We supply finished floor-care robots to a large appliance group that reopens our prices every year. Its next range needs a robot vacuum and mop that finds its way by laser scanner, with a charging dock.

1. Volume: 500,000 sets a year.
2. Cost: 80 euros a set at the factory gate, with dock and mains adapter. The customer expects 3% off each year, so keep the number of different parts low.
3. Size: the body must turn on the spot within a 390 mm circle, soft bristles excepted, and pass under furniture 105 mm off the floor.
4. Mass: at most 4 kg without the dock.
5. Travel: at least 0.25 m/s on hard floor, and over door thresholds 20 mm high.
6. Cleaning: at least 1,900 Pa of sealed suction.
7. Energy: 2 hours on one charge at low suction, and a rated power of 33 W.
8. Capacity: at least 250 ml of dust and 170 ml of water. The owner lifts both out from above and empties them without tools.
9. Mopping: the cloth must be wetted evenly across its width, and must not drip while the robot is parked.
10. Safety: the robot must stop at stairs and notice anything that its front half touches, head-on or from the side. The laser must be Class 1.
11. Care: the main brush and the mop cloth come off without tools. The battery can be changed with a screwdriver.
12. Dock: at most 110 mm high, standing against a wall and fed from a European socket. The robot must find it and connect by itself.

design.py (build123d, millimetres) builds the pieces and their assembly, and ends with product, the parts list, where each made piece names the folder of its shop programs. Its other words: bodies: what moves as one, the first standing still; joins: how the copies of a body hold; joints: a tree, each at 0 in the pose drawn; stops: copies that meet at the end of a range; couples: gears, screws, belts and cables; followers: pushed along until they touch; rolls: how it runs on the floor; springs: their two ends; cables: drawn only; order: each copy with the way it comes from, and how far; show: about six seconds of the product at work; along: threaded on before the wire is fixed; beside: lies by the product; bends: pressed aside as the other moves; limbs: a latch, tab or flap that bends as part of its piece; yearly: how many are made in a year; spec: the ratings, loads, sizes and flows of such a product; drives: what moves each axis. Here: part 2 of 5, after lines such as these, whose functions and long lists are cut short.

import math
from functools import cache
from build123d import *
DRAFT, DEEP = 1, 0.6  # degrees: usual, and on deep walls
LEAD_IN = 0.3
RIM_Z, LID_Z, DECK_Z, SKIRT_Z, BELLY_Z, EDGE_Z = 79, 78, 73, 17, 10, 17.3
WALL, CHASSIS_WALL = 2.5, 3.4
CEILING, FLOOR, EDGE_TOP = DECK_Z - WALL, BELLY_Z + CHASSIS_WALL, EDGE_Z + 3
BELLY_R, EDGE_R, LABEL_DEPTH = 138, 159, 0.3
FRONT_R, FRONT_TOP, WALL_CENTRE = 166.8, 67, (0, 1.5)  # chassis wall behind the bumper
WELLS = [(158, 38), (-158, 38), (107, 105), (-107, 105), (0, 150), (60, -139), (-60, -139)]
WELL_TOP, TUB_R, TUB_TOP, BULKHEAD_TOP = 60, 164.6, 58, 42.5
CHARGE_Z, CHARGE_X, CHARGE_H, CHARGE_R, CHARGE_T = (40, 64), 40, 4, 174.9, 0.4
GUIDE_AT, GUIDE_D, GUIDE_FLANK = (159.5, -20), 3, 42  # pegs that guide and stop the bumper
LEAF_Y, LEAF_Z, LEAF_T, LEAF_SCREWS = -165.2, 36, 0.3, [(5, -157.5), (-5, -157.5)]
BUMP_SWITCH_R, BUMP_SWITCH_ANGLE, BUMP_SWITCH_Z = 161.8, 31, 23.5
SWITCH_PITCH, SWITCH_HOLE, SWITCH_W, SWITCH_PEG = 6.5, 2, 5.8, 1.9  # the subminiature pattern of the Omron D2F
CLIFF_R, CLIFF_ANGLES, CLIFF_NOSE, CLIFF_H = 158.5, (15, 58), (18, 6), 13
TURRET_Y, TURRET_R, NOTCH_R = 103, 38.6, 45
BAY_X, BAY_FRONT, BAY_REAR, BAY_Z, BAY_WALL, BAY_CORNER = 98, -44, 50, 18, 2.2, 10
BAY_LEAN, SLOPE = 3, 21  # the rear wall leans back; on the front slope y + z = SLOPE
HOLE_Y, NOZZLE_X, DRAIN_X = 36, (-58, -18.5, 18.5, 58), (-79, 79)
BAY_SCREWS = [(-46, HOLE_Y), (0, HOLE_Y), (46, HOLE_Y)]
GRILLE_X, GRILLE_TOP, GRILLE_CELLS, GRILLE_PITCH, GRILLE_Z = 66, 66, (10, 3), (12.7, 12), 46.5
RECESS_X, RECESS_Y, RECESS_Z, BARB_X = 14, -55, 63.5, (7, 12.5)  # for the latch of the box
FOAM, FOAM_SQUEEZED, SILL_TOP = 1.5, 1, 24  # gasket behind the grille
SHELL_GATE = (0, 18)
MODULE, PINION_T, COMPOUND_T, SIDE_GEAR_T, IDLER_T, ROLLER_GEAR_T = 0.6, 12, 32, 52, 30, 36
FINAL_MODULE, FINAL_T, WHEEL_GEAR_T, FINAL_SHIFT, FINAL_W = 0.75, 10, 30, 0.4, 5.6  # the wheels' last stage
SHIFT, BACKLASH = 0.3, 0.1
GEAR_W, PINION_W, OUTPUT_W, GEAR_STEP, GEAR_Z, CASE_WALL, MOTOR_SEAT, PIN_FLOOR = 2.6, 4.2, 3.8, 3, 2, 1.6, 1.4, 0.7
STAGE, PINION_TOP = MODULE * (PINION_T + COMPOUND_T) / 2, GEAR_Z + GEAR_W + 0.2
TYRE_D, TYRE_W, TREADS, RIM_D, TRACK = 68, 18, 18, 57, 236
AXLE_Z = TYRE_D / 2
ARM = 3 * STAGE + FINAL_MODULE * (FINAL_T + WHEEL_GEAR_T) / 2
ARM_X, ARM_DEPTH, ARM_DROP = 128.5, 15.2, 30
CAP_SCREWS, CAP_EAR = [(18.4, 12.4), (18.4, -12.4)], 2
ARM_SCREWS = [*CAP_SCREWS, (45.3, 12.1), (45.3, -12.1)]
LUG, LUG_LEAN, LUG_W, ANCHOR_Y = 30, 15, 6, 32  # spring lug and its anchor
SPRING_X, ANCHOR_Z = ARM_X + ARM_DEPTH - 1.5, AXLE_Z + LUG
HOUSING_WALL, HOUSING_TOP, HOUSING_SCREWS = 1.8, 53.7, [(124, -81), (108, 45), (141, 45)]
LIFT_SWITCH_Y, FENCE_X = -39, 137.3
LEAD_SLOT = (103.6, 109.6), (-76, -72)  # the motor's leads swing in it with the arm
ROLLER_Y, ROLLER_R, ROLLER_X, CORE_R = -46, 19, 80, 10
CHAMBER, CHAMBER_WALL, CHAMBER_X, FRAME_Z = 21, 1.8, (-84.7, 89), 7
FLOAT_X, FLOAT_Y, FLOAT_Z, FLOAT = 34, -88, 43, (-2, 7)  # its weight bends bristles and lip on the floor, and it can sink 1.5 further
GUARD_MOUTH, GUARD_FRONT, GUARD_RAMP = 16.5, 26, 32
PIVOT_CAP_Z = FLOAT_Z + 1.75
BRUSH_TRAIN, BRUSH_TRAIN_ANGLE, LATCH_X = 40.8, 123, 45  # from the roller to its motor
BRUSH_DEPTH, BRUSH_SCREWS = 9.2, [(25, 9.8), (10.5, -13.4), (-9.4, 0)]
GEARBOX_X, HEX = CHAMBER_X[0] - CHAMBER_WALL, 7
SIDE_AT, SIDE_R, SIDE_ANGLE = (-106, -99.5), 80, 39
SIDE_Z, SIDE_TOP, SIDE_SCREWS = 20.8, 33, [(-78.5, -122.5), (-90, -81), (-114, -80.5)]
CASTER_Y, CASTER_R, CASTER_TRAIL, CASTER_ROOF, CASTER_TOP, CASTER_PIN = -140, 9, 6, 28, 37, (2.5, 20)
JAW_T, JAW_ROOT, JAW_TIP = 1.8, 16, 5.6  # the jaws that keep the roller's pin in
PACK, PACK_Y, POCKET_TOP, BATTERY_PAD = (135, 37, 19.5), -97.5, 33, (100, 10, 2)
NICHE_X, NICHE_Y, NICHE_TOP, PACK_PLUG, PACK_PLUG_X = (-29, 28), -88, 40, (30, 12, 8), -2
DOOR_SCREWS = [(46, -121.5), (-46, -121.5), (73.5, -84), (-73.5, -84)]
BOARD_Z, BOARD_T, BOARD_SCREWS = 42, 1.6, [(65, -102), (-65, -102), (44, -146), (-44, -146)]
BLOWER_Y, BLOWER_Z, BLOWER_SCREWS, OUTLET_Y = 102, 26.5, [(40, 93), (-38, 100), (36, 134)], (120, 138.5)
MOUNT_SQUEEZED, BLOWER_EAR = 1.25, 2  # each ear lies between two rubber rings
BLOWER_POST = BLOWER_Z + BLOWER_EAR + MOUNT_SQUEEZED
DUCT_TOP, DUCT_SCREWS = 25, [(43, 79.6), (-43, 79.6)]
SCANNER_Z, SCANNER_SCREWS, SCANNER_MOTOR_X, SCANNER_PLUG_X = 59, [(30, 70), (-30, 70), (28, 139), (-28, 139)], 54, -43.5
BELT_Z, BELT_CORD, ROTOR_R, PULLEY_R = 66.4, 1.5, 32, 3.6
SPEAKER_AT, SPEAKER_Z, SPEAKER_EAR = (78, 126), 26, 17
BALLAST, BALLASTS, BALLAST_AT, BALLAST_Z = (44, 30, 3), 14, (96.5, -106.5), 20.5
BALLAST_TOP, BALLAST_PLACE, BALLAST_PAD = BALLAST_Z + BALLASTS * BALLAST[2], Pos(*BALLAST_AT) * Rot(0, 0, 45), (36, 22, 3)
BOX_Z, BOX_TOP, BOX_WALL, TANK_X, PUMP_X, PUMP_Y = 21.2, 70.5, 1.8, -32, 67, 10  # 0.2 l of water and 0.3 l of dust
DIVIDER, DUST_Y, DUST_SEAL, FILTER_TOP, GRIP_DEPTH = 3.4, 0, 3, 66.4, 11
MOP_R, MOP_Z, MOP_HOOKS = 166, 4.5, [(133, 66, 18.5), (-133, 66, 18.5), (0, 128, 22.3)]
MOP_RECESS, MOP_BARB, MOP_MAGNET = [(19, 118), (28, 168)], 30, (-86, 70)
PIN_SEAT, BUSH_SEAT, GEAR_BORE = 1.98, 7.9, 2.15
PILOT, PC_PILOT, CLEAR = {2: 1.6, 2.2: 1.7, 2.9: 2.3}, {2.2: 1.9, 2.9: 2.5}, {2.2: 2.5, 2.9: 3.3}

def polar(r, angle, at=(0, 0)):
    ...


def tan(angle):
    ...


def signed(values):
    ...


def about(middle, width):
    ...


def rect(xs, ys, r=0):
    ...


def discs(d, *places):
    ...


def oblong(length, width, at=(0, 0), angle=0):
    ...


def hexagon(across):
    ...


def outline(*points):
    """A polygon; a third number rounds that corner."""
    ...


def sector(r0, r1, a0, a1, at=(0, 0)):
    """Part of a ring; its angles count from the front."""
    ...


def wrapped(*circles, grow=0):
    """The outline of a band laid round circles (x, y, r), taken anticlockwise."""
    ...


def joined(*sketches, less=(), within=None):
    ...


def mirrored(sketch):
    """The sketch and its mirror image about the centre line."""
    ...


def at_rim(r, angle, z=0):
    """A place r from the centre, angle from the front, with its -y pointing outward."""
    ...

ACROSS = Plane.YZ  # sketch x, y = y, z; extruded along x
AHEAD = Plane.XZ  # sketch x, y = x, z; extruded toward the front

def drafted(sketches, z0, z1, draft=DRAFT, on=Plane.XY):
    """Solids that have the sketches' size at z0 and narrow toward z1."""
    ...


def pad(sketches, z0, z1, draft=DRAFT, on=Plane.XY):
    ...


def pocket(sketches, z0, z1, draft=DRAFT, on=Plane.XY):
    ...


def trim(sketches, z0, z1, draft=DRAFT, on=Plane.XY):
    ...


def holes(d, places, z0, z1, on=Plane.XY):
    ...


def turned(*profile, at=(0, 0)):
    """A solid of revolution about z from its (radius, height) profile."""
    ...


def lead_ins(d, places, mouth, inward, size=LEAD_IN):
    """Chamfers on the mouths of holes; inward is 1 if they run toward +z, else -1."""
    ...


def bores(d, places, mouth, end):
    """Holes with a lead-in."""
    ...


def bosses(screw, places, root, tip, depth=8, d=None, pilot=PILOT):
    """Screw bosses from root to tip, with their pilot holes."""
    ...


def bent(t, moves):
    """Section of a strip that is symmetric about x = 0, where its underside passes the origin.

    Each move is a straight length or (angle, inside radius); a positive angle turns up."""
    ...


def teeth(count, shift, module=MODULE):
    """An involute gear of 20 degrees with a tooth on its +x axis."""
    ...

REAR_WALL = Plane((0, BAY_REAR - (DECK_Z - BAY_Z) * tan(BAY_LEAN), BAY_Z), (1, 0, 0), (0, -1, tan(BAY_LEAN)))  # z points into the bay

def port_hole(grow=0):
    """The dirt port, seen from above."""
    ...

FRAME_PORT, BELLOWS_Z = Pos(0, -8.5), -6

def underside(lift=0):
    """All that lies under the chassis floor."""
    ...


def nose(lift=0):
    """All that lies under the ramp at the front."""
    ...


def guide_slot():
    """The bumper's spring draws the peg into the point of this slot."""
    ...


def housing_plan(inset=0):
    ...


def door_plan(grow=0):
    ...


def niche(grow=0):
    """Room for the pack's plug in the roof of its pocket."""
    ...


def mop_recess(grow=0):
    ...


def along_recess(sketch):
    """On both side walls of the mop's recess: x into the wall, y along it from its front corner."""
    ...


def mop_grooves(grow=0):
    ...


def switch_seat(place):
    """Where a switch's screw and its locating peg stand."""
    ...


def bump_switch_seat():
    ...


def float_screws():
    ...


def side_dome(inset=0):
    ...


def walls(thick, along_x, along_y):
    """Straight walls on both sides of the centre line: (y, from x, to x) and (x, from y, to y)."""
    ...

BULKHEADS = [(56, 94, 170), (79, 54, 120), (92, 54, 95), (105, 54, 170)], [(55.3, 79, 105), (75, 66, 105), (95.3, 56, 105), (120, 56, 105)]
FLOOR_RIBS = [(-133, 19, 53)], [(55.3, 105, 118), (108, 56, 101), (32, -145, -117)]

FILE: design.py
def make_chassis():
    root = BELLY_Z + 1
    with BuildPart() as chassis:
        # floor: flat, then rising to the edge
        pad(joined(discs(2 * FRONT_R, WALL_CENTRE), sector(100, 172.3, 94, 266), within=discs(2 * 172.3)), EDGE_TOP, BELLY_Z, 0)
        add(turned((0, FLOOR), (BELLY_R - 0.5, FLOOR), (EDGE_R - 0.5, EDGE_TOP), (EDGE_R - 0.5, 30), (0, 30)), mode=Mode.SUBTRACT)
        # rim inside the skirt; front wall, open where switches, sensors, pegs, ballast and gearbox stand
        pad(sector(170.4, 172.3, 94, 266), EDGE_TOP, EDGE_TOP + 3)
        spans = [(7.5, 26), (52, 61.5), (69.5, 79), (87, 92), (-26, -7.5), (-40, -35), (-61.5, -55), (-92, -87)]
        pad([sector(FRONT_R - 2.8, FRONT_R, *span, WALL_CENTRE) for span in spans], EDGE_TOP, FRONT_TOP, DEEP)
        add(nose(3) & drafted(discs(2 * FRONT_R, WALL_CENTRE), EDGE_TOP, 30, DEEP)[0])
        # rear wall of the tub, bulkheads round the blower, and floor ribs
        pad([sector(TUB_R - CHASSIS_WALL, TUB_R, *span) for span in [(94, 135), (153, 199), (219, 266)]], root, TUB_TOP, DEEP)
        pad(joined(*walls(3, *BULKHEADS), within=discs(2 * TUB_R - 3)), root, BULKHEAD_TOP, DEEP)
        pad(joined(*walls(2, *FLOOR_RIBS)), root, CASTER_ROOF + 2, DEEP)
        pad([rect(about(x, 1.8), (-2, 29)) for x in signed([12, 36, 60, 84])], root, BAY_Z - BAY_WALL - 0.2)
        # wheel wells up to the arms' pivots
        pad(mirrored(joined(Face(housing_plan()), less=[Face(housing_plan(HOUSING_WALL))])), AXLE_Z, root, -DEEP)
        pad(mirrored(rect((150.6, 153.6), (34.6, 38.8))), root, AXLE_Z, DEEP)
        bosses(2.9, [(s * x, y) for x, y in HOUSING_SCREWS for s in (1, -1)], root, AXLE_Z, 17, 5.8)
        # battery pocket, caster tower, the humps over the mop's recesses, and the sill of the intake duct
        pad(door_plan(1.9), root, BELLY_Z + 4)
        pad(rect(about(0, PACK[0] + 6), about(PACK_Y, PACK[1] + 5.6), 4), root, POCKET_TOP + 2)
        pad(niche(1.8), POCKET_TOP + 2, NICHE_TOP + 1.8)
        pad(discs(44, (0, CASTER_Y)), root, CASTER_ROOF + 2.2)
        pad(rect((-10.5, 10.5), (-122, -117)), root, CASTER_ROOF + 2.2)
        pad(discs(8, (0, CASTER_Y)), CASTER_ROOF, CASTER_TOP)
        pad(joined(mop_recess(2), *along_recess(rect((0, 3), (MOP_BARB - 9, MOP_BARB + 3))), within=discs(2 * 169)), root, MOP_HOOKS[2][2])
        pad([joined(groove, within=discs(2 * EDGE_R)) for groove in mop_grooves(1.8)], root, MOP_HOOKS[0][2])
        sill = duct_face().origin.Y - (duct_face().origin.Z - root) * tan(BAY_LEAN)
        pad(rect((-67.9, 67.9), (sill, sill + 3)), root, SILL_TOP, BAY_LEAN)
        # posts and bosses
        pad(discs(10.6, *WELLS), WELL_TOP, root, -DEEP)
        bosses(2.9, BOARD_SCREWS[:2], POCKET_TOP + 1, BOARD_Z, 8.4, 5.8)
        bosses(2.9, BOARD_SCREWS[2:], root, BOARD_Z, 20, 5.8)
        bosses(2.9, SIDE_SCREWS, root, SIDE_TOP - 2, 14, 5.8)
        pad([joined(rect(about(x, 10), about(y, 1.6)), rect(about(x, 1.6), about(y, 10))) for x, y in BLOWER_SCREWS], root, BLOWER_Z - MOUNT_SQUEEZED, DEEP)
        bosses(2.9, BLOWER_SCREWS, root, BLOWER_POST, 16, 5.8)
        bosses(2.9, DUCT_SCREWS, root, DUCT_TOP - 1.6, 10, 5.8)
        pad(joined(ballast_plan(3), less=[ballast_plan(0.1)]).moved(BALLAST_PLACE), root, BALLAST_TOP + 0.5, DEEP)
        pad([rect(about(x, 1.8), about(0, BALLAST[1] + 1)).moved(BALLAST_PLACE) for x in signed([9])], root, BALLAST_Z)
        bosses(2.2, speaker_screws(), root, SPEAKER_Z)
        bosses(2.2, LEAF_SCREWS, CASTER_ROOF + 1, LEAF_Z - LEAF_T, 6.8)
        pad(discs(4.8, *DOOR_SCREWS), root, BELLY_Z + 9.4)
        screws, pegs = bump_switch_seat()
        pad(discs(4, *pegs), EDGE_TOP, BUMP_SWITCH_Z)
        pad(discs(SWITCH_PEG, *pegs), BUMP_SWITCH_Z, BUMP_SWITCH_Z + 3)
        bosses(2, screws, EDGE_TOP, BUMP_SWITCH_Z, 5.1)
        # saddles and stop of the brush frame
        bosses(2.2, float_screws(), POCKET_TOP + 1, PIVOT_CAP_Z, 9)
        pad([rect(about(x, 3), about(FLOAT_Y, 5)) for x, _ in float_screws()[::2]], POCKET_TOP + 1, FLOAT_Z - 1.5)
        pad([rect(about(x, 5), (-80, -78.4)) for x in signed([FLOAT_X])], POCKET_TOP + 1, FLOAT_Z - 4.5 + (-78.4 - FLOAT_Y) * tan(FLOAT[0]))
        add([underside(), nose()], mode=Mode.SUBTRACT)
        add(side_dome() & underside(1))
        add(side_dome(FLOOR - BELLY_Z), mode=Mode.SUBTRACT)
        # hollows, from below
        pocket(door_plan(0.4), BELLY_Z, BELLY_Z + 2)
        pocket(rect(about(0, PACK[0] + 2), about(PACK_Y, PACK[1] + 1.6), 2), BELLY_Z, POCKET_TOP)
        pocket(niche(), POCKET_TOP, NICHE_TOP)
        pocket(rect((-44, 44), (0, 29), 1.5), BELLY_Z, BELLY_Z + LABEL_DEPTH)  # for the rating label
        pocket(mirrored(rect((GUIDE_AT[0] - 6, 170), (GUIDE_AT[1] - 3.6, GUIDE_AT[1] + 7.6), 2)), BELLY_Z, EDGE_Z)
        pocket(discs(PILOT[2.2], *DOOR_SCREWS), BELLY_Z + 2, BELLY_Z + 8.2, DEEP)
        pocket(discs(40, (0, CASTER_Y)), BELLY_Z, CASTER_ROOF)
        pocket(discs(4.15, (0, CASTER_Y)), CASTER_TOP, CASTER_ROOF, -DEEP)
        lead_ins(4.34, [(0, CASTER_Y)], CASTER_ROOF, 1)
        pocket(mop_recess(), BELLY_Z, MOP_HOOKS[2][2] - 2.2)
        pocket(mop_grooves(), BELLY_Z, MOP_HOOKS[0][2] - 2.2)
        pocket(along_recess(rect((-1, 1.3), (MOP_BARB - 7, MOP_BARB + 0.3))), BELLY_Z, MOP_HOOKS[2][2] - 2.2)
        pocket(discs(7, *WELLS), WELL_TOP - 2, BELLY_Z, -DEEP)
        holes(4.6, BAY_SCREWS, BELLY_Z, FLOOR - 2)
        # openings
        pocket(mirrored(joined(outline((107, -44), (123.5, -44), (123.5, -61), (151, -61), (151, 39, 13), (107, 39)), within=Face(housing_plan(HOUSING_WALL)))),
               AXLE_Z, BELLY_Z, DEEP)
        pocket(joined(rect((-100.3, 100.3), (ROLLER_Y - 28, ROLLER_Y + 30.5), 3), rect((-45, 45), (ROLLER_Y, -3), 3)), FLOOR, BELLY_Z)  # with a notch for the finger
        pocket([oblong(*CLIFF_NOSE).moved(at_rim(CLIFF_R, a)) for a in signed(CLIFF_ANGLES)], EDGE_TOP + 1, BELLY_Z, 0)
        pocket(mirrored(guide_slot()), EDGE_TOP, EDGE_Z, 0)
        pocket(mirrored(rect(*LEAD_SLOT)), AXLE_Z, AXLE_Z - 3)
        pocket([rect(about(x, 7), (y + 0.05, y + 12)) for x, y, _ in MOP_HOOKS[:2]], EDGE_TOP + 1, MOP_HOOKS[0][2] - 2.2, 0)
        pocket(rect((-8, 8), (MOP_HOOKS[2][1], MOP_HOOKS[2][1] + 11), 1), MOP_HOOKS[2][2], MOP_HOOKS[2][2] - 2.2, 0)
        pocket(rect((NICHE_X[1] - 13, NICHE_X[1] - 0.4), about(NICHE_Y, 12), 1), NICHE_TOP + 1.8, NICHE_TOP, 0)  # for the lead to the pack's plug
        pocket(discs(6, SHELL_GATE), FLOOR, FLOOR - 0.8)
        holes(14.4, [SIDE_AT], BELLY_Z, FLOOR)
        holes(7.4, [(x, HOLE_Y) for x in NOZZLE_X + DRAIN_X], BELLY_Z, FLOOR)
        holes(CLEAR[2.2], BAY_SCREWS, BELLY_Z, FLOOR)
        holes(CLEAR[2.9], WELLS, WELL_TOP - 2, WELL_TOP)
        for side in (1, -1):
            holes(6.2, [(-ARM, AXLE_Z)], side * 100, side * 152, ACROSS)
    return chassis.part


def make_battery_door():
    with BuildPart() as door:
        pad(door_plan(), BELLY_Z + 2, BELLY_Z, 0)
        holes(4.6, DOOR_SCREWS, BELLY_Z, BELLY_Z + 0.8)
        holes(CLEAR[2.2], DOOR_SCREWS, BELLY_Z, BELLY_Z + 2)
    return door.part


def make_foam_pad(length, width, thick):
    with BuildPart() as foam:
        pad(rect(about(0, length), about(0, width), 2), 0, thick, 0)
    return foam.part


def make_battery_pad():
    return make_foam_pad(*BATTERY_PAD)


def ballast_plan(grow=0):
    return rect(about(0, BALLAST[0] + 2 * grow), about(0, BALLAST[1] + 2 * grow), 10 + grow)


def speaker_screws():
    return [(SPEAKER_AT[0] + x, SPEAKER_AT[1]) for x in signed([SPEAKER_EAR])]


def make_ballast():
    """The plates lie in a walled pocket of the chassis."""
    with BuildPart() as plate:
        pad(ballast_plan(), 0, BALLAST[2], 0)
    return plate.part


def make_ballast_pad():
    """The deck's ribs press it on the stack."""
    return make_foam_pad(*BALLAST_PAD)


LEAF_MIDDLE, LEAF_BEND, LEAF_WING, LEAF_H, LEAF_FLAP, LEAF_R = 14, 4, 26, 7, (18, 13), 2.5


def make_bumper_spring():
    """A leaf with two wings, and a flap for its screws. The origin lies on its front face, level with the flap's top."""
    with BuildPart() as leaf:
        pad(bent(LEAF_T, [LEAF_MIDDLE, (-LEAF_BEND, 2), LEAF_WING]), -LEAF_R - LEAF_T - 1, -LEAF_R - LEAF_T - 1 - LEAF_H, 0)
        flap = outline((0, -5), (0, 0, LEAF_R + LEAF_T), (LEAF_FLAP[1], 0), (LEAF_FLAP[1], -LEAF_T), (LEAF_T, -LEAF_T, LEAF_R), (LEAF_T, -5))
        pad(flap, -LEAF_FLAP[0] / 2, LEAF_FLAP[0] / 2, 0, ACROSS)
        holes(CLEAR[2.2], [(x, y - LEAF_Y) for x, y in LEAF_SCREWS], -1, 1)
    return leaf.part


CHARGE_ARC = math.degrees(math.asin((CHARGE_X - CHARGE_T - 1.4) / (CHARGE_R - 0.8)))
CHARGE_MOVES = [(CHARGE_ARC, CHARGE_R), 0.6, (90 - CHARGE_ARC, 0.8), 1.9, (100, CHARGE_T), 2.6]


def make_strip(t, width, moves):
    with BuildPart() as strip:
        pad(bent(t, moves), -width / 2, width / 2, 0, AHEAD)
    return strip.part


def make_charging_strip():
    """Its tabs are folded over inside the skirt."""
    return make_strip(CHARGE_T, CHARGE_H, CHARGE_MOVES)


# ---------------------------------------------------------------- caster


def caster_cone(inset=0):
    """Its long flank leads, and rides up a threshold until the roller takes over."""
    rings = [(CASTER_TRAIL, 2.5 + inset, 8 - 0.4 * inset), (0, 17.5 + 0.4 * inset, 19 - inset), (0, 22, 19.2 - inset)]
    return Solid.make_loft([Wire.make_circle(r, Plane((0, y, z))) for y, z, r in rings], ruled=True)


def jaw_windows():
    """The room in which the jaws bend."""
    return drafted(mirrored(rect((6.5, 10.9), (CASTER_TRAIL - JAW_T - 3, CASTER_TRAIL + 0.2))), 2.5, JAW_ROOT, 3)


def make_caster_fork():
    """The roller's pin snaps into two slots, and pulls out with the roller for cleaning. It bears on their tops and backs; their fronts are springy jaws."""
    top, (d, length) = CASTER_ROOF - 0.5, CASTER_PIN
    way_in = outline(*[(CASTER_TRAIL + s * y, z) for s in (1, -1) for y, z in [(1.7, 0), (d / 2 - 0.15, CASTER_R - 1.2), (d / 2 - 0.15, CASTER_R)][::s]])
    jaw = [(0.05, JAW_ROOT), (0.05 - JAW_T, JAW_ROOT), (0.25 - JAW_T, JAW_TIP), (-0.55, JAW_TIP), (0.25, CASTER_R - 1), (-0.02, CASTER_R)]
    with BuildPart() as fork:
        add(caster_cone())
        add(caster_cone(1.6), mode=Mode.SUBTRACT)
        house = drafted(rect((-9.4, 9.4), (CASTER_TRAIL - CASTER_R - 2.6, 24), 3.6), 2.5, 20.6)
        cheeks = drafted(rect((-19, 19), about(CASTER_TRAIL, d + 3.2)), 2.5, CASTER_R + 2.8)
        add([solid & caster_cone(0.8) for solid in house + cheeks])
        pad(discs(8), 20.6, top)
        pocket(rect((-7.7, 7.7), about(CASTER_TRAIL, 2 * CASTER_R + 1.7), 2), 2.5, 19)
        pocket([rect((-20, 20), (-20, 20))], 2.5, 4, 0)
        pocket(rect((-7.7, 7.7), (CASTER_TRAIL, 24)), 2.5, 15)
        bores(3.94, [(0, 0)], top, 19)
        add(jaw_windows(), mode=Mode.SUBTRACT)
        side_view = drafted(outline(*[(CASTER_TRAIL - d / 2 + y, z) for y, z in jaw]), -10, 10, 0, ACROSS)[0]
        add([side_view & room for room in drafted(mirrored(rect((7.5, 9.1), (0, 10))), JAW_ROOT, 2.5, DEEP)])
        pocket(joined(discs(d + 0.04, (CASTER_TRAIL, CASTER_R)), way_in), *about(0, length + 0.4), 0, ACROSS)
    return fork.part


def make_caster_roller():
    half = [(1.3, 0), (1.4, 7), (2.9, 7), (3, 1), (7, 1), (7.1, 6.8), (CASTER_R - 0.8, 6.8, 0.6), (CASTER_R - 0.1, 2.5)]
    with BuildPart() as roller:
        add(turned(*half, (CASTER_R, 0), *[(p[0], -p[1], *p[2:]) for p in half[:0:-1]]))
    return roller.part


STEM = [(0, 19), (1.7, 19), (2, 19.5), (2, CASTER_TOP + 0.1), (1.6, CASTER_TOP + 0.1), (1.6, CASTER_TOP + 0.75), (2, CASTER_TOP + 0.75), (2, CASTER_TOP + 2.2),
        (1.7, CASTER_TOP + 2.5), (0, CASTER_TOP + 2.5)]


def make_caster_stem():
    with BuildPart() as stem:
        add(turned(*STEM))
    return stem.part


# ---------------------------------------------------------------- air ducts


def duct_face():
    return REAR_WALL.offset(-BAY_WALL - 1.5 - FOAM_SQUEEZED)


def make_intake_duct():
    """A hood behind the grille and a channel under the blower; the chassis floor closes it."""
    def channel(inset):
        return outline(*[(s * (x - inset), y - inset * k) for s in (1, -1) for x, y, k in [(69.5, 45, 0), (69.5, 63, 1), (26, 84, 0.6), (24, 115.5, 1)][::s]])

    with BuildPart() as duct:
        pad(channel(0), FLOOR, DUCT_TOP)
        pad(rect((-69.5, 69.5), (45, 63)), FLOOR, GRILLE_TOP + 2.4)
        pad(discs(10, *DUCT_SCREWS), FLOOR, DUCT_TOP)
        pocket(channel(1.6), FLOOR, DUCT_TOP - 1.6)
        pocket(rect((-67.9, 67.9), (44, 61.4)), FLOOR, GRILLE_TOP + 0.8)
        split(bisect_by=duct_face(), keep=Keep.BOTTOM)
        holes(22, [(0, BLOWER_Y)], DUCT_TOP, DUCT_TOP - 1.6)
        pocket(discs(6.8, *DUCT_SCREWS), FLOOR, DUCT_TOP - 1.6)
        holes(CLEAR[2.9], DUCT_SCREWS, DUCT_TOP, DUCT_TOP - 1.6)
    return duct.part


EXHAUST_X = -34
EXHAUST_END = Plane((-95, 129, 35), z_dir=(-66, 75, 0))


def make_exhaust_duct():
    mouth = lambda grow: rect((OUTLET_Y[0] - grow, OUTLET_Y[1] + grow), (BLOWER_Z - grow, BLOWER_Z + 18 + grow), 2 + grow)
    with BuildPart() as duct:
        pad(mouth(1.5), EXHAUST_X, -115, -DEEP, ACROSS)
        pocket(mouth(-0.1), EXHAUST_X, -115, -DEEP, ACROSS)
        split(bisect_by=EXHAUST_END, keep=Keep.BOTTOM)
    return duct.part


def make_ring(outer, inner, thick):
    with BuildPart() as ring:
        pad(joined(discs(outer), less=[discs(inner)]), 0, thick, 0)
    return ring.part


BLOWER_SEAL, BLOWER_MOUNT = (36, 22, 2), (12, 6, 1.5)


def make_blower_seal():
    return make_ring(*BLOWER_SEAL)


def make_blower_mount():
    return make_ring(*BLOWER_MOUNT)


# ---------------------------------------------------------------- gears; in each gear case z = 0 is the motor's face


def d_shaft(d):
    return joined(discs(d), within=rect((-d, d / 2 - 0.4), (-d, d)))


def make_pinion(shaft=2):
    with BuildPart() as pinion:
        pad(teeth(PINION_T, SHIFT), GEAR_Z - LEAD_IN, PINION_TOP, 0)
        pocket(d_shaft(shaft - 0.02), 0, 6, 0)  # the flat carries the torque and stops on its shoulder, and a keeper holds it on
        bores(shaft - 0.02, [(0, 0)], GEAR_Z - LEAD_IN, GEAR_Z + 0.1)
    return pinion.part


def make_brush_pinion():
    return make_pinion(2.3)


def make_stepped_gear(pinion, width, collar=0):
    top = GEAR_W + width
    with BuildPart() as gear:
        pad(teeth(COMPOUND_T, -SHIFT), 0, GEAR_W, 0)
        pad(teeth(*pinion), GEAR_W, top, 0)
        if collar:
            pad(discs(9.2), GEAR_W, GEAR_W + collar, 3)
        bores(GEAR_BORE, [(0, 0)], 0, top)
        lead_ins(GEAR_BORE, [(0, 0)], top, -1)
    return gear.part


def make_compound_gear():
    return make_stepped_gear((PINION_T, SHIFT), PINION_W)


def make_first_gear():
    """Its long pinion reaches past the last gear."""
    return make_stepped_gear((PINION_T, SHIFT), ARM_GEARS[0][1] - GEAR_Z - GEAR_W, 1.4)


def make_last_gear():
    return make_stepped_gear((FINAL_T, FINAL_SHIFT, FINAL_MODULE), LAST_TOP - GEAR_Z - GEAR_W)


def make_idler_gear():
    with BuildPart() as gear:
        pad(teeth(IDLER_T, -SHIFT), 0, OUTPUT_W, 0)
        pocket(lightened(IDLER_T, 5.4), OUTPUT_W, 2.2)
        bores(GEAR_BORE, [(0, 0)], 0, OUTPUT_W)
    return gear.part


def lightened(count, hub):
    """The hollow between a gear's hub and rim."""
    return joined(discs(MODULE * count - 5.4), less=[discs(hub)])


WHEEL_GEAR_H = ARM_DEPTH - 0.4 - GEAR_Z


def make_wheel_gear():
    """Its rim reaches down round the inner bush."""
    web = FINAL_W - 2.2
    with BuildPart() as gear:
        pad(teeth(WHEEL_GEAR_T, -FINAL_SHIFT, FINAL_MODULE), 0, FINAL_W, 0)
        pad(discs(8.9), FINAL_W, WHEEL_GEAR_H, DEEP)
        pocket(discs(14.8), 0, web)
        holes(5.7, [(0, 0)], web, web + 1.6)
        bores(5.42, [(0, 0)], web + 1.6, WHEEL_GEAR_H)
    return gear.part


def make_roller_gear():
    with BuildPart() as gear:
        pad(teeth(ROLLER_GEAR_T, SHIFT), 0, OUTPUT_W, 0)
        pocket(discs(MODULE * ROLLER_GEAR_T - 5.4), OUTPUT_W, 2.2)
        pad(discs(14), 0, -1, 0)
        pad(discs(12.08), -1, -7.2, 0)
        chamfer(gear.faces().sort_by(Axis.Z)[0].edges(), LEAD_IN)
        pocket(hexagon(HEX + 0.3), -7.2, 0, DEEP)  # takes the roller's hexagon
        lead_ins(HEX + 0.3, [(0, 0)], -7.2, 1, 1)
    return gear.part


SIDE_GEAR_Z, SIDE_GATE = SIDE_Z + CASE_WALL + 0.4, (1.9, 0, 6.6)


def make_side_gear():
    with BuildPart() as gear:
        pad(teeth(SIDE_GEAR_T, -SHIFT), SIDE_GEAR_Z, SIDE_GEAR_Z + OUTPUT_W, 0)
        pocket(discs(MODULE * SIDE_GEAR_T - 5.4), SIDE_GEAR_Z + OUTPUT_W, SIDE_GEAR_Z + 2)
        pad(joined(discs(13.8), less=[discs(10.8)]), SIDE_GEAR_Z + 2, SIDE_FACE - PINION_TOP - 0.6)  # keeps the motor's pinion on its shaft
        pad(discs(10.6), SIDE_GEAR_Z, SIDE_GEAR_Z - 0.4, 0)
        pad(discs(7.96), SIDE_GEAR_Z - 0.4, 10, DEEP)
        pad(hexagon(5.8), 10, 6, DEEP)
        pocket(discs(4.2), SIDE_GEAR_Z + 2, 12.4)
        pocket(discs(PILOT[2.2]), 6, 12.4, DEEP)
        pocket(rect((0, 4), (-1, 1)), 6, SIDE_GATE[2], 0)  # sinks the gate
    return gear.part


def make_bush(bore=5, outer=8, length=4):
    with BuildPart() as bush:
        a, b = bore / 2 + 0.02, outer / 2
        add(turned((a, 0), (b - 0.4, 0), (b - 0.15, 0.25), (b, 0.25), (b, length - 0.25), (b - 0.15, length - 0.25), (b - 0.4, length), (a, length)))
    return bush.part


def make_side_bush():
    return make_bush(8, 11, 8)


def pin_seats(pins, floor):
    """Bosses that hold the gears' pins and carry the gears; each pin is (x, y, the boss's end)."""
    for x, y, end in pins:
        pad(discs(4, (x, y)), floor, end)


def motor_seat(boss, pitch, face, inside, at=(0, 0), angle=90):
    screws = [polar(r, angle, at) for r in signed([pitch / 2])]
    bores(boss + 0.1, [at], face, inside)
    holes(2.7, screws, face, inside)
    holes(5.3, screws, face + math.copysign(MOTOR_SEAT, inside - face), inside)


def pinion_keeper(root, tip, at=(0, 0)):
    """A tube that ends just short of a pinion, and keeps it on its shaft."""
    pad(discs(5.6, at), tip, root, -DEEP)
    pocket(discs(3, at), tip, root)


def gear_z(stage):
    return GEAR_Z + stage * GEAR_STEP


# ---------------------------------------------------------------- wheel arms: x from the pivot to the axle, z outboard

ARM_PINS, ARM_PIN_Z, ARM_PIN = [(STAGE * (k + 1), 0) for k in range(3)], (0, PIN_FLOOR, -1.2), 16  # the motor keeps the first pin in
LAST_TOP = GEAR_Z + FINAL_W + GEAR_STEP
# Where the gear on each pin begins and ends; the second and the last stand on their heads
ARM_GEARS = [(GEAR_Z, LAST_TOP + GEAR_STEP + 0.2), (LAST_TOP + GEAR_STEP - GEAR_W - PINION_W, LAST_TOP + GEAR_STEP), (GEAR_Z, LAST_TOP)]
ARM_ENDS = (0, 0, 13), (ARM, 0, 14.3)
HUB_Z = (TRACK - TYRE_W) / 2 - ARM_X, (TRACK + TYRE_W) / 2 - ARM_X


def arm_plan():
    return joined(wrapped(*ARM_ENDS), discs(5.6, *CAP_SCREWS))


def make_gear_case(side):
    eye = polar(LUG, side * (90 + LUG_LEAN))
    lug = lambda grow: wrapped((*polar(4, side * (180 + LUG_LEAN)), LUG_W / 2 + 4), (*eye, LUG_W / 2), grow=grow)
    with BuildPart() as case:
        pad(arm_plan(), ARM_DEPTH, 0, DEEP)
        pad(lug(0), ARM_DEPTH, ARM_DEPTH - 3, 0)
        pad(joined(lug(0), less=[lug(-CASE_WALL)], within=discs(35)), ARM_DEPTH - 3, 0, DEEP)  # two ribs carry the spring's pull down to the floor
        pocket(wrapped(*ARM_ENDS, grow=-CASE_WALL), ARM_DEPTH, CASE_WALL, DEEP)
        pad(discs(4.8, *ARM_SCREWS), ARM_DEPTH, CASE_WALL, -DEEP)
        pocket(discs(PILOT[2.2], *ARM_SCREWS), ARM_DEPTH, 7, DEEP)
        pocket(discs(PILOT[2.2], *CAP_SCREWS), 0, 5.6, DEEP)
        pin_seats([(*pin, low - 0.1) for pin, (low, _) in zip(ARM_PINS, ARM_GEARS)], CASE_WALL)
        pad(discs(5, ARM_PINS[2]), 0, ARM_PIN_Z[2] - 0.8)
        for pin, z, (low, _) in zip(ARM_PINS, ARM_PIN_Z, ARM_GEARS):
            bores(PIN_SEAT, [pin], low - 0.1, z)
        pad(discs(11, (ARM, 0)), CASE_WALL, 4)
        bores(BUSH_SEAT, [(ARM, 0)], 4, 1)
        holes(5.6, [(ARM, 0)], 0, 1)
        motor_seat(6.2, 17, 0, CASE_WALL)
        holes(2.5, [eye], 0, ARM_DEPTH)
    return case.part


def make_left_gear_case():
    return make_gear_case(1)


def make_right_gear_case():
    with BuildPart() as case:
        add(mirror(make_left_gear_case(), Plane.XZ, mode=Mode.PRIVATE))
    return case.part


def make_gear_cover():
    top = ARM_DEPTH + 1.8
    with BuildPart() as cover:
        pad(joined(arm_plan(), discs(4.8, *ARM_SCREWS)), ARM_DEPTH, top, 0)
        rim = joined(wrapped(*ARM_ENDS, grow=-CASE_WALL - 0.05), less=[wrapped(*ARM_ENDS, grow=-CASE_WALL - 1.25), discs(5.4, *ARM_SCREWS)])
        pad(rim, ARM_DEPTH, ARM_DEPTH - 1, 10)  # pilots the cover in the case
        pin_seats([(*pin, high + 0.2) for pin, (_, high) in zip(ARM_PINS, ARM_GEARS)], ARM_DEPTH)
        pad(discs(4, *ARM_PINS[:2]), top, top + 0.8)
        for pin, z, (_, high) in zip(ARM_PINS, ARM_PIN_Z, ARM_GEARS):
            pocket(oblong(2.3, 2.06, pin), high + 0.2, z + ARM_PIN + 0.2, 0)
            lead_ins(2.06, [pin], high + 0.2, 1)
        pad(discs(11, (ARM, 0)), top, ARM_DEPTH + 4.9)
        bores(BUSH_SEAT, [(ARM, 0)], ARM_DEPTH, ARM_DEPTH + 4)
        pad(discs(8.6), top, 20.8)
        pad(discs(6), 20.8, 22.8, 0)  # trunnion
        pinion_keeper(ARM_DEPTH, PINION_TOP + 0.6)
        pocket(discs(2.6), ARM_DEPTH, 20.6)
        holes(CLEAR[2.2], ARM_SCREWS, ARM_DEPTH, top)
    return cover.part


def cap_room():
    return drafted(discs(32.6), 0, -23.7, DEEP)[0]


def make_motor_cap():
    """A cup that slips over the motor and is screwed to the gear case: it covers the encoder and carries the inner trunnion."""
    with BuildPart() as cap:
        pad(discs(35.8), 0, -25.3, DEEP)
        pad([wrapped((x, y, 2.6), (x * 0.6, y * 0.6, 7)) for x, y in CAP_SCREWS], 0, -CAP_EAR, 0)
        pad(discs(6), -25.3, -27.5, 0)
        add(cap_room(), mode=Mode.SUBTRACT)
        lead_ins(32.6, [(0, 0)], 0, -1)
        pocket(discs(3), -23.7, -26.2)
        pocket(rect((-19, -12), (-3.2, 3.2)), -25.3, -20)  # way for the leads
        holes(CLEAR[2.2], CAP_SCREWS, 0, -CAP_EAR)
    return cap.part


AXLE = [(0, -8.5), (1.95, -8.5), (2.25, -8), (2.25, -0.6), (2.49, -0.2), (2.49, 5.2), (2.75, 5.2), (2.75, 15), (2.49, 15), (2.49, 18.6), (2.2, 19), (0, 19)]


def make_wheel_axle():
    with BuildPart() as axle:
        add(turned(*AXLE))
    return axle.part


def make_wheel_hub():
    inner, outer = HUB_Z
    with BuildPart() as hub:
        pad(discs(RIM_D), outer, inner, DEEP)
        pocket(discs(RIM_D - 3.6), outer, inner + 1.8, DEEP)
        pad([rect((3.5, RIM_D / 2 - 1.2), (-0.7, 0.7)).rotate(Axis.Z, 60 * k) for k in range(6)], inner + 1.8, outer - 4, DEEP)
        pad(discs(8.6), inner + 1.8, -0.7, DEEP)
        bores(4.44, [(0, 0)], -0.7, AXLE[0][1])
        pocket(discs(3.8), AXLE[0][1], inner + 3)
    return hub.part


def make_tyre():
    inner, outer = HUB_Z
    middle, pitch = (inner + outer) / 2, 360 / TREADS
    with BuildPart() as tyre:
        for end, turn in ((inner, 0), (outer, pitch / 2)):
            blocks = [sector(TYRE_D / 2 - 3, TYRE_D / 2, k * pitch + turn - 6.2, k * pitch + turn + 6.2) for k in range(TREADS)]
            pad(joined(discs(TYRE_D - 4), *blocks), middle, end)
        pocket(discs(RIM_D), outer, inner, DEEP)
    return tyre.part


def lug_slot():
    """Where the lug passes the housing's roof, front and rear; the rear end stops the drop."""
    rise, lean = HOUSING_TOP - AXLE_Z, ARM_DROP - LUG_LEAN
    half = LUG_W / 2 / math.cos(math.radians(lean))
    return SPRING_EYE[0] - LUG_W / 2 - 1.2, -ARM + rise * tan(lean) + half


def lift_switch_place(side):
    return Pos(side * (SPRING_X - 5.5), LIFT_SWITCH_Y, HOUSING_TOP)


def housing_body():
    return drafted(Face(housing_plan()), AXLE_Z, HOUSING_TOP, DEEP)[0]


def make_left_wheel_housing():
    roof = HOUSING_TOP - 1.6
    with BuildPart() as housing:
        add(housing_body())
        fender = lambda grow: (drafted(discs(TYRE_D + 1.4 + 2 * grow, (0, AXLE_Z)), 100, 140, 0, ACROSS)[0]
                               & drafted(rect(about(TRACK / 2, TYRE_W + 2 + 2 * grow), (-40, 40)), roof, 75)[0])
        add(fender(1.6))
        pad([wrapped((x, y, 3.5), (x, y - math.copysign(6, y), 3.5)) for x, y in HOUSING_SCREWS], AXLE_Z, AXLE_Z + 2, 0)
        pocket(Face(housing_plan(HOUSING_WALL)), AXLE_Z, roof, DEEP)
        add(fender(0), mode=Mode.SUBTRACT)
        pad(rect((139, 146), (-0.9, 0.9)), roof, AXLE_Z + ARM_ENDS[1][2])  # stops the arm at the top
        pocket(rect(about(SPRING_X, 4), lug_slot()), HOUSING_TOP, roof, 0)
        pad(rect(about(SPRING_X, 1.6), (ANCHOR_Y - 16, ANCHOR_Y + 5.6)), HOUSING_TOP, ANCHOR_Z - 5)  # braces the spring's post
        pad(rect(about(FENCE_X, 1.4), (-16, ANCHOR_Y - 4)), HOUSING_TOP, ANCHOR_Z + 0.4, DEEP)  # keeps the cables off the spring
        bosses(2.2, [(SPRING_X, ANCHOR_Y)], HOUSING_TOP, ANCHOR_Z, 10)
        screw, peg = switch_seat(lift_switch_place(1))
        pad(discs(SWITCH_PEG, peg), HOUSING_TOP, HOUSING_TOP + 3)
        pad(discs(4.4, screw), roof, HOUSING_TOP - 4)
        pocket(discs(PILOT[2], screw), HOUSING_TOP, HOUSING_TOP - 4, DEEP)
        pocket(rect(*LEAD_SLOT), AXLE_Z, roof - 0.4)
        holes(CLEAR[2.9], HOUSING_SCREWS, AXLE_Z, AXLE_Z + 2)
        holes(6.2, [(-ARM, AXLE_Z)], 100, 152, ACROSS)
    return housing.part


def make_right_wheel_housing():
    with BuildPart() as housing:
        add(mirror(make_left_wheel_housing(), Plane.YZ, mode=Mode.PRIVATE))
    return housing.part


SPRING_EYE = polar(LUG, 90 + LUG_LEAN, (-ARM, AXLE_Z))
SPRING_FROM, SPRING_TO, SPRING_D, SPRING_WIRE = SPRING_EYE[0] + LUG_W / 2 + 1, ANCHOR_Y - 2.35, 6.5, 0.8


def make_wheel_spring():
    return make_ring(SPRING_D, SPRING_D - 2 * SPRING_WIRE, SPRING_TO - SPRING_FROM)


# ---------------------------------------------------------------- brush frame and roller

IDLER_IN, IDLER_OUT, IDLER_SPAN = MODULE * (PINION_T + IDLER_T) / 2, MODULE * (IDLER_T + ROLLER_GEAR_T) / 2, BRUSH_TRAIN - STAGE
IDLER_AT = polar(IDLER_IN, -math.degrees(math.acos((IDLER_SPAN**2 + IDLER_IN**2 - IDLER_OUT**2) / (2 * IDLER_SPAN * IDLER_IN))), (STAGE, 0))
BRUSH_PINS = [(STAGE, 0), IDLER_AT]
BRUSH_ENDS = (0, 0, 12.6), (*IDLER_AT, 11.6), (BRUSH_TRAIN, 0, 13.6)
LEDGES = {1: 19, -1: 24.5}  # tops of the rear and the front ledges, on which the guard catches


def chamber(grow=0):
    """The roller's chamber: five sides of an octagon, open below."""
    a = CHAMBER + grow
    b, foot = a * tan(22.5), a + (ROLLER_R + a * tan(22.5) - FRAME_Z) * tan(DEEP)
    points = [(foot, FRAME_Z - ROLLER_R), (a, b), (b, a), (-b, a), (-a, b), (-foot, FRAME_Z - ROLLER_R)]
    section = drafted(outline(*[(ROLLER_Y + y, ROLLER_R + z) for y, z in points]), -100, 100, 0, ACROSS)[0]
    return section & drafted(rect((CHAMBER_X[0] - grow, CHAMBER_X[1] + grow), (-80, -10)), FRAME_Z, 50, DEEP)[0]


def under_guard(lift=0):
    """All that lies under the guard, whose front is a ramp that lifts the frame over a sill."""
    z, knee = FRAME_Z - 2 + lift, ROLLER_Y - GUARD_MOUTH + lift * tan(GUARD_RAMP / 2)
    return drafted(outline((0, -5), (0, z), (knee, z), (knee - 14, z + 14 * tan(GUARD_RAMP)), (knee - 14, -5)), -100, 100, 0, ACROSS)[0]


def float_arms(top):
    return drafted(mirrored(rect((FLOAT_X - 2.3, FLOAT_X + 2.3), (FLOAT_Y - 5, ROLLER_Y - CHAMBER - 1))), FRAME_Z, top, DEEP)


PIVOT_PIN_X = FLOAT_X - 1.3


def pivot_places():
    return [Plane((s * PIVOT_PIN_X, FLOAT_Y, FLOAT_Z), z_dir=(s, 0, 0)).location for s in (1, -1)]


def pivot_holes():
    """Blind, so that the pins stop on their floors."""
    return [turned((0, 0), (1.475, 0), (1.475, 2.9), (1.9, 3.3), (1.9, 90), (0, 90)).moved(place) for place in pivot_places()]

def make_brush_frame():
    front = ROLLER_Y - CHAMBER - CHAMBER_WALL
    with BuildPart() as frame:
        add(chamber(CHAMBER_WALL))
        side_view = outline((front + 3, FRAME_Z), (front - 0.6, FRAME_Z), (front - 4, 33), (front - 8, FLOAT_Z - 4.5), (FLOAT_Y - 6, FLOAT_Z - 4.5),
                            (FLOAT_Y - 6, FLOAT_Z + 4), (front - 6, FLOAT_Z + 4), (front + 3, 37))
        add(Compound(float_arms(50)) & drafted(side_view, -50, 50, 0, ACROSS)[0])
        pad([rect(about(x, 3), (front - 1, front + 11)) for x in signed([FLOAT_X])], 26, 37)
        for s, top in LEDGES.items():
            pad([rect(about(x, 10), about(ROLLER_Y + s * 23, 2)) for x in signed([LATCH_X])], FRAME_Z, top, DEEP)
        add([chamber(), under_guard(2)], mode=Mode.SUBTRACT)
        add(pivot_holes(), mode=Mode.SUBTRACT)
        # dirt port, and the seats of the gear case and the bearing cap
        pocket(port_hole().moved(FRAME_PORT), 42, 26)
        for d, xs in ((24.2, (-90, -80)), (14.2, (85, 95))):
            way_in = outline(*[(ROLLER_Y + s * (d / 2 + k), z) for s in (1, -1) for k, z in [(0.3, 0), (0, ROLLER_R)][::s]])
            pocket(joined(discs(d, (ROLLER_Y, ROLLER_R)), way_in), *xs, 0, ACROSS)
    return frame.part


def make_brush_gear_case():
    with BuildPart() as case:
        pad(wrapped(*BRUSH_ENDS), BRUSH_DEPTH, 0, DEEP)
        pocket(wrapped(*BRUSH_ENDS, grow=-CASE_WALL), BRUSH_DEPTH, CASE_WALL, DEEP)
        pad(discs(24, (BRUSH_TRAIN, 0)), 0, -2.2, 0)
        pad(discs(24.6, (BRUSH_TRAIN, 0)), CASE_WALL, 2, 0)
        bores(21.1, [(BRUSH_TRAIN, 0)], 2, -1)
        holes(18.4, [(BRUSH_TRAIN, 0)], -2.2, -1)
        pad(discs(4.4, *BRUSH_SCREWS), BRUSH_DEPTH, CASE_WALL, -DEEP)
        pocket(discs(PILOT[2.2], *BRUSH_SCREWS), BRUSH_DEPTH, CASE_WALL, DEEP)
        pin_seats([(*p, gear_z(k) - 0.1) for k, p in enumerate(BRUSH_PINS)], CASE_WALL)
        for k, pin in enumerate(BRUSH_PINS):
            bores(PIN_SEAT, [pin], gear_z(k) - 0.1, PIN_FLOOR)
        motor_seat(10, 16, 0, CASE_WALL)
    return case.part


def make_brush_gear_cover():
    with BuildPart() as cover:
        pad(wrapped(*BRUSH_ENDS), BRUSH_DEPTH, BRUSH_DEPTH + 1.8, 0)
        pin_seats([(*p, BRUSH_DEPTH - 0.2) for p in BRUSH_PINS], BRUSH_DEPTH)
        pinion_keeper(BRUSH_DEPTH, PINION_TOP + 0.6)
        pad(discs(4, *BRUSH_PINS), BRUSH_DEPTH + 1.8, BRUSH_DEPTH + 2.6)
        bores(2.06, BRUSH_PINS, BRUSH_DEPTH - 0.2, BRUSH_DEPTH + 1.6)
        holes(CLEAR[2.2], BRUSH_SCREWS, BRUSH_DEPTH, BRUSH_DEPTH + 2)
    return cover.part


def make_pivot_cap():
    with BuildPart() as cap:
        pad(oblong(13, 5, angle=90), 0, 1.8, 0)
        holes(CLEAR[2.2], [(0, 4), (0, -4)], 0, 1.8)
    return cap.part


CORE_BORE, ROWS, ROW_TWIST = 15.6, 3, 62
PLUG_SEAT, CORE_WAIST = 5.5, 11.6  # between the seats of its plugs the core's bore is narrower, so that its wall takes the tufts' anchors
TUFTS, TUFT_PITCH, TUFT_D, TUFT_ROOT, TUFT_DRILL = 25, 6, 2, 5.8, 5.5  # in each row; the tufts are anchored in drilled holes


def tuft_places(row=0):
    """Each with its z pointing out of the core. The ends of a row lead, and sweep the dirt toward the port in the middle."""
    heights = [(k - (TUFTS - 1) / 2) * TUFT_PITCH for k in range(TUFTS)]
    return [Rot(0, 0, 360 / ROWS * row + ROW_TWIST * (1 - abs(z) / (ROLLER_X - 1))) * Plane((0, 0, z), z_dir=(1, 0, 0)).location for z in heights]


def roller_barrel():
    end = CORE_R - ROLLER_X * tan(DEEP)
    return turned((0, -ROLLER_X), (end, -ROLLER_X), (CORE_R, 0), (end, ROLLER_X), (0, ROLLER_X))


def roller_moulding():
    with BuildPart() as core:
        add(roller_barrel())
        for end in signed([ROLLER_X]):
            pad([rect((7, 15), (-1.4, 1.4)).rotate(Axis.Z, 91 + 120 * k) for k in range(ROWS)], 0, end, DEEP)
            pocket(discs(CORE_BORE), end, end - math.copysign(PLUG_SEAT, end), DEEP)
            pocket(discs(CORE_WAIST), end, 0, DEEP)
    return core.part


def tuft_holes():
    return [place for row in range(ROWS) for place in tuft_places(row)]


def make_roller_core():
    with BuildPart() as core:
        add(roller_moulding())
        add([drafted(discs(TUFT_D), CORE_R - TUFT_DRILL, CORE_R + 1, 0)[0].moved(place) for place in tuft_holes()], mode=Mode.SUBTRACT)
    return core.part


def make_bristle_row():
    """A V of tufts, which spread into one band; drawn as one piece"""
    root = rect((8.5, math.sqrt(ROLLER_R**2 - 1.3**2)), (-1.3, 1.3)).face().rotate(Axis.Z, ROW_TWIST)
    with BuildPart() as row:
        half = Solid.extrude_linear_with_rotation(root, (0, 0, 0), (0, 0, ROLLER_X - 1), -ROW_TWIST)
        add([half, half.mirror(Plane.XY)])
        add(roller_barrel(), mode=Mode.SUBTRACT)
        add([drafted(discs(TUFT_D - 0.04), TUFT_ROOT, CORE_R + 1, 0)[0].moved(place) for place in tuft_places()])
    return row.part


def roller_plug(flange):
    pad(discs(21), 0, flange)
    pad(discs(CORE_BORE), 0, -5, DEEP)
    pocket(joined(discs(12.6), less=[discs(8.2)]), -5, 0)


def make_drive_plug():
    with BuildPart() as plug:
        roller_plug(3)
        pad(hexagon(HEX), 3, 10, DEEP)
        bores(4.96, [(0, 0)], -5, -0.5)
        pocket(discs(3.6), -0.5, 8.4)
    return plug.part


def make_idle_plug():
    with BuildPart() as plug:
        roller_plug(2)
        bores(4.96, [(0, 0)], 2, -5)
    return plug.part


def make_bearing_cap():
    with BuildPart() as cap:
        pad(discs(14), 0, 10, DEEP)
        bores(BUSH_SEAT, [(0, 0)], 0, 4)
        pocket(discs(6.6), 4, 8.2)
    return cap.part


def latch_windows():
    """The room under the guard's catches; their ramps let go at a finger's pull."""
    windows = []
    for s, top in LEDGES.items():
        ramp = outline(*[(ROLLER_Y + s * y, z) for y, z in [(21, 0), (26, 0), (26, top - 2.05), (21, top + 2.95)]])
        rooms = drafted([rect(about(x, 10.8), about(ROLLER_Y + s * 24.2, 5.6)) for x in signed([LATCH_X])], FRAME_Z - 2, top + 3, 3)
        between = drafted(rect((-60, 60), about(ROLLER_Y, 48.4)), FRAME_Z - 2, top + 3, DEEP)[0]
        windows += [(room & between & drafted(ramp, -60, 60, 0, ACROSS)[0]).solid() for room in rooms]
    return windows


def make_brush_guard():
    plate = rect((GEARBOX_X + 2.4, 95), about(ROLLER_Y, 2 * GUARD_FRONT), 6)
    with BuildPart() as guard:
        pad(joined(plate, rect((-20, 20), (ROLLER_Y, ROLLER_Y + 34), 3)), FRAME_Z - 2, FRAME_Z + 7, 0)  # with a tab for the finger
        add(under_guard(2), mode=Mode.INTERSECT)
        pocket(rect(about(0, 2 * ROLLER_X + 2), about(ROLLER_Y, 2 * GUARD_MOUTH), 3), FRAME_Z + 1, FRAME_Z - 2, 0)
        # four catches
        for s, top in LEDGES.items():
            hook = [(23.1, top - 13), (25.7, top - 13), (25.4, top + 3.8), (24.5, top + 3.8), (23.25, top + 1.2)]
            side_view = drafted(outline(*[(ROLLER_Y + s * y, z) for y, z in hook]), -60, 60, 0, ACROSS)[0]
            add([side_view & room for room in drafted([rect(about(x, 8), (-80, -10)) for x in signed([LATCH_X])], FRAME_Z - 2, 30, DEEP)])
        add([*latch_windows(), under_guard()], mode=Mode.SUBTRACT)
        # post and finger that hold the bearing cap
        pad(rect((84, 86), about(ROLLER_Y, 10)), FRAME_Z, ROLLER_R - 7.05)
        pad(rect((92.8, 94.6), about(ROLLER_Y, 8)), FRAME_Z, ROLLER_R - 1)
    return guard.part


LIP_SECTION, LIP_X = [(22, 5), (16.6, 5), (9.5, 0), (10.7, 0), (17, 3.8), (22, 3.8)], 72  # its edge trails on the floor


def make_guard_lip():
    with BuildPart() as lip:
        pad(outline(*LIP_SECTION), -LIP_X, LIP_X, 0, ACROSS)
    return lip.part


# ---------------------------------------------------------------- side brush, about its shaft

SIDE_PINS = [polar(STAGE, 47, polar(MODULE * (PINION_T + SIDE_GEAR_T) / 2, -55)), polar(MODULE * (PINION_T + SIDE_GEAR_T) / 2, -55)]
SIDE_MOTOR_ANGLE = 154  # keeps the pinion clear of the second gear
SIDE_MOTOR = polar(STAGE, SIDE_MOTOR_ANGLE, SIDE_PINS[0])
SIDE_FACE, SIDE_PIN = SIDE_TOP + CASE_WALL, 14
SIDE_PIN_Z = SIDE_FACE - PIN_FLOOR - SIDE_PIN
SIDE_ENDS = (0, 0, 17.7), (*SIDE_PINS[1], 11.8), (*SIDE_PINS[0], 11.8)
SIDE_EARS = [(x - SIDE_AT[0], y - SIDE_AT[1]) for x, y in SIDE_SCREWS]


def side_flange():
    return joined(wrapped(*SIDE_ENDS), *[wrapped((x, y, 3.4), (x * 0.6, y * 0.6, 3.4)) for x, y in SIDE_EARS])


def make_side_gear_case():
    floor = SIDE_Z + CASE_WALL
    with BuildPart() as case:
        pad(wrapped(*SIDE_ENDS), SIDE_TOP, SIDE_Z, DEEP)
        pad(side_flange(), SIDE_TOP, SIDE_TOP - 2, 0)
        pocket(wrapped(*SIDE_ENDS, grow=-1.25), SIDE_TOP, floor, DEEP)
        pad(discs(14), SIDE_Z, floor - 9.2, DEEP)
        pocket(discs(10.86), floor - 8, floor, -DEEP)  # the gear's collar also keeps the bush in
        lead_ins(11.02, [(0, 0)], floor, -1)
        holes(8.6, [(0, 0)], floor - 9.2, floor - 8)
        pad(discs(4.6, *SIDE_PINS), SIDE_Z, SIDE_PIN_Z - 1)
        for k, pin in enumerate(SIDE_PINS):
            end = SIDE_FACE - gear_z(k) - GEAR_W - PINION_W - 0.2
            pin_seats([(*pin, end)], floor)
            bores(2.06, [pin], end, SIDE_PIN_Z - 0.2)
        holes(CLEAR[2.9], SIDE_EARS, SIDE_TOP, SIDE_TOP - 2)
    return case.part


def make_side_gear_lid():
    with BuildPart() as lid:
        pad(side_flange(), SIDE_TOP, SIDE_FACE, 0)
        pin_seats([(*p, SIDE_FACE - gear_z(k) + 0.1) for k, p in enumerate(SIDE_PINS)], SIDE_TOP)
        for k, pin in enumerate(SIDE_PINS):
            bores(PIN_SEAT, [pin], SIDE_FACE - gear_z(k) + 0.1, SIDE_PIN_Z + SIDE_PIN)
        motor_seat(6.2, 17, SIDE_FACE, SIDE_TOP, SIDE_MOTOR, SIDE_MOTOR_ANGLE + 90)
        holes(CLEAR[2.9], SIDE_EARS, SIDE_TOP, SIDE_FACE)
    return lid.part


SIDE_UNDER = [(0, 4.4), (5, 4.4), (5.4, 6.6), (11, 6.6), (13.5, 5.4), (30, 1.4), (70, 1.4)]


def side_blank():
    return turned(*SIDE_UNDER, (70, 4.2), (31, 4.2), (13.5, 8.2), (11.5, 9.4), (0, 9.4))


def side_hub_plan():
    """Three notches key the hub to its arms."""
    return joined(discs(20), less=[discs(4, *[polar(10, 120 * k) for k in range(3)])])


def make_side_brush():
    with BuildPart() as hub:
        add(side_blank())
        trim(side_hub_plan(), 1.4, 10, 0)
        pad(discs(11), 9.4, 13)
        pocket(discs(8.2), 13, 10)
        pocket(hexagon(6), 10, 6, DEEP)
        holes(CLEAR[2.2], [(0, 0)], 4, 6)
    return hub.part


def make_side_arms():
    """Soft, so that they fold at a knock."""
    with BuildPart() as arms:
        add(side_blank())
        trim(joined(discs(26), *[rect((0, 43), (-2.8, 2.8), 1).rotate(Axis.Z, 120 * k) for k in range(3)]), 1.4, 10)
        pocket(side_hub_plan(), 1.4, 10, 0)
        pocket([rect((34, 44), (-1.6, 1.6)).rotate(Axis.Z, 120 * k) for k in range(3)], 4.2, 2.5, 0)
    return arms.part


def make_side_tuft():
    """Its ends lie bent on the floor; free, they hang 3 lower."""
    strands = [outline((43, k * 0.38 - 0.3), (43, k * 0.38 + 0.3), polar(SIDE_R, k * 2.4 + 0.95), polar(SIDE_R, k * 2.4 - 0.95)) for k in range(-3, 4)]
    with BuildPart() as tuft:
        pad(joined(rect((34.1, 43.5), (-1.55, 1.55)), *strands), 0, 5, 0)
        trim(outline((30, 2.5), (43.6, 2.5), (62, 0), (SIDE_R, 0), (SIDE_R, 0.7), (62, 1.1), (43.6, 4.1), (30, 4.1)), -20, 20, 0, AHEAD)
    return tuft.part


# ---------------------------------------------------------------- scanner, about its axis

SCANNER_EARS = [(x, y - TURRET_Y) for x, y in SCANNER_SCREWS]
BEARING_Z, ROTOR_Z, HOOD_TOP, OPTICS_Z = SCANNER_Z + 2, 69, 91, 82.5
HOOD_SCREWS, OPTICS_SCREWS, LINK_SCREWS, LENS_X = [(27.4, 0), (-27.4, 0)], [(13, 13), (-13, 13)], [(0, 20), (0, -20)], (-14, 11)


def make_scanner_base():
    with BuildPart() as base:
        pad(joined(discs(72), wrapped((0, 0, 20), (SCANNER_MOTOR_X, 0, 13)), *[wrapped((0, 0, 6), (x, y, 3.4)) for x, y in SCANNER_EARS]), SCANNER_Z, BEARING_Z, 0)
        pad(discs(35.6), BEARING_Z, BEARING_Z + 7)
        pocket(discs(32.1), BEARING_Z, BEARING_Z + 7, -DEEP)
        lead_ins(32.24, [(0, 0)], BEARING_Z + 7, -1)
        holes(28.6, [(0, 0)], SCANNER_Z, BEARING_Z)
        pad([sector(26.6, 27.9, 24 * k, 24 * k + (12 if k else 6)) for k in range(15)], BEARING_Z, 65.5)  # encoder ring; its narrow tooth marks straight ahead
        bosses(2.2, LINK_SCREWS, SCANNER_Z, SCANNER_Z - 3.2, 5.2)
        bores(6.3, [(SCANNER_MOTOR_X, 0)], SCANNER_Z, BEARING_Z)
        holes(2.2, [(SCANNER_MOTOR_X, 8), (SCANNER_MOTOR_X, -8)], SCANNER_Z, BEARING_Z)
        holes(CLEAR[2.2], SCANNER_EARS, SCANNER_Z, BEARING_Z)
    return base.part


def make_scanner_rotor():
    top = ROTOR_Z + 1.6
    with BuildPart() as rotor:
        add(turned((8.3, BEARING_Z), (9.6, BEARING_Z), (9.88, BEARING_Z + 0.5), (9.95, ROTOR_Z - 1), (11.5, ROTOR_Z - 1), (11.5, ROTOR_Z),
                   (ROTOR_R - 1.7, ROTOR_Z), (ROTOR_R - 1.6, 64), (ROTOR_R + 2.3, 64), (ROTOR_R + 2.3, 65),
                   (ROTOR_R + 0.01, BELT_Z - 0.8), (ROTOR_R - 0.05, top), (8.4, top)))
        bosses(2.2, OPTICS_SCREWS, top, top + 4.4, 6)
        holes(CLEAR[2.2], HOOD_SCREWS, ROTOR_Z, top)
        holes(4, [(0, 21)], ROTOR_Z, top)  # way for the encoder's lead
    return rotor.part


def hood_room():
    return drafted(discs(2 * ROTOR_R + 0.3), BELT_Z + 1, HOOD_TOP - 1.6, DEEP)[0]


def make_scanner_hood():
    with BuildPart() as hood:
        pad(discs(2 * ROTOR_R + 4), BELT_Z + 1, HOOD_TOP)
        fillet(hood.edges().group_by(Axis.Z)[-1], 1)
        add(hood_room(), mode=Mode.SUBTRACT)
        bosses(2.2, HOOD_SCREWS, HOOD_TOP - 1.6, ROTOR_Z + 1.6, 17, 4.4)
        holes(8, [(x, OPTICS_Z) for x in LENS_X], 20, 36, AHEAD)
    return hood.part


PULLEY_D, PULLEY_W, PULLEY_GROOVE, PULLEY_BORE = 9.8, 4.4, 1.6, 1.95


def make_scanner_pulley():
    """A flat ram presses it on until it is flush with the end of the motor's 2 mm shaft."""
    (a, b), rim = about(PULLEY_W / 2, PULLEY_GROOVE), PULLEY_D / 2
    with BuildPart() as pulley:
        add(turned((0, 0), (rim, 0), (rim, a - 0.3), (PULLEY_R, a), (PULLEY_R, b), (rim, b + 0.3), (rim, PULLEY_W), (0, PULLEY_W)))
        bores(PULLEY_BORE, [(0, 0)], PULLEY_W, 0)
    return pulley.part


def make_scanner_belt():
    path = wrapped((0, 0, ROTOR_R), (SCANNER_MOTOR_X, 0, PULLEY_R), grow=BELT_CORD / 2).face().outer_wire()
    with BuildPart() as belt:
        with BuildSketch(Plane(path @ 0, z_dir=path % 0)):
            Circle(BELT_CORD / 2)
        sweep(path=path)
    return belt.part


# ---------------------------------------------------------------- dust and water box

BOX_SET_IN = 0.6, 1, 1.2  # from the bay's sides, rear wall and slope
FILTER_X, FILTER_T, PUMP_Z, PUMP_SCREW = (TANK_X + 2, PUMP_X - 2), 9, 36, (73, 37)
LATCH_ROOT, LATCH_Y, LATCH_BEND = -9.5, (RECESS_Y + 0.5, RECESS_Y + 2.5), 4.5
DIVIDER_EDGE = DIVIDER / 2 - (BOX_TOP - BOX_Z) * tan(DEEP)  # half its thickness at the top
DUST_X = TANK_X - DIVIDER_EDGE + BOX_WALL, PUMP_X + DIVIDER_EDGE - BOX_WALL  # where the box's top ends on the dividers, a full wall's width from their far sides
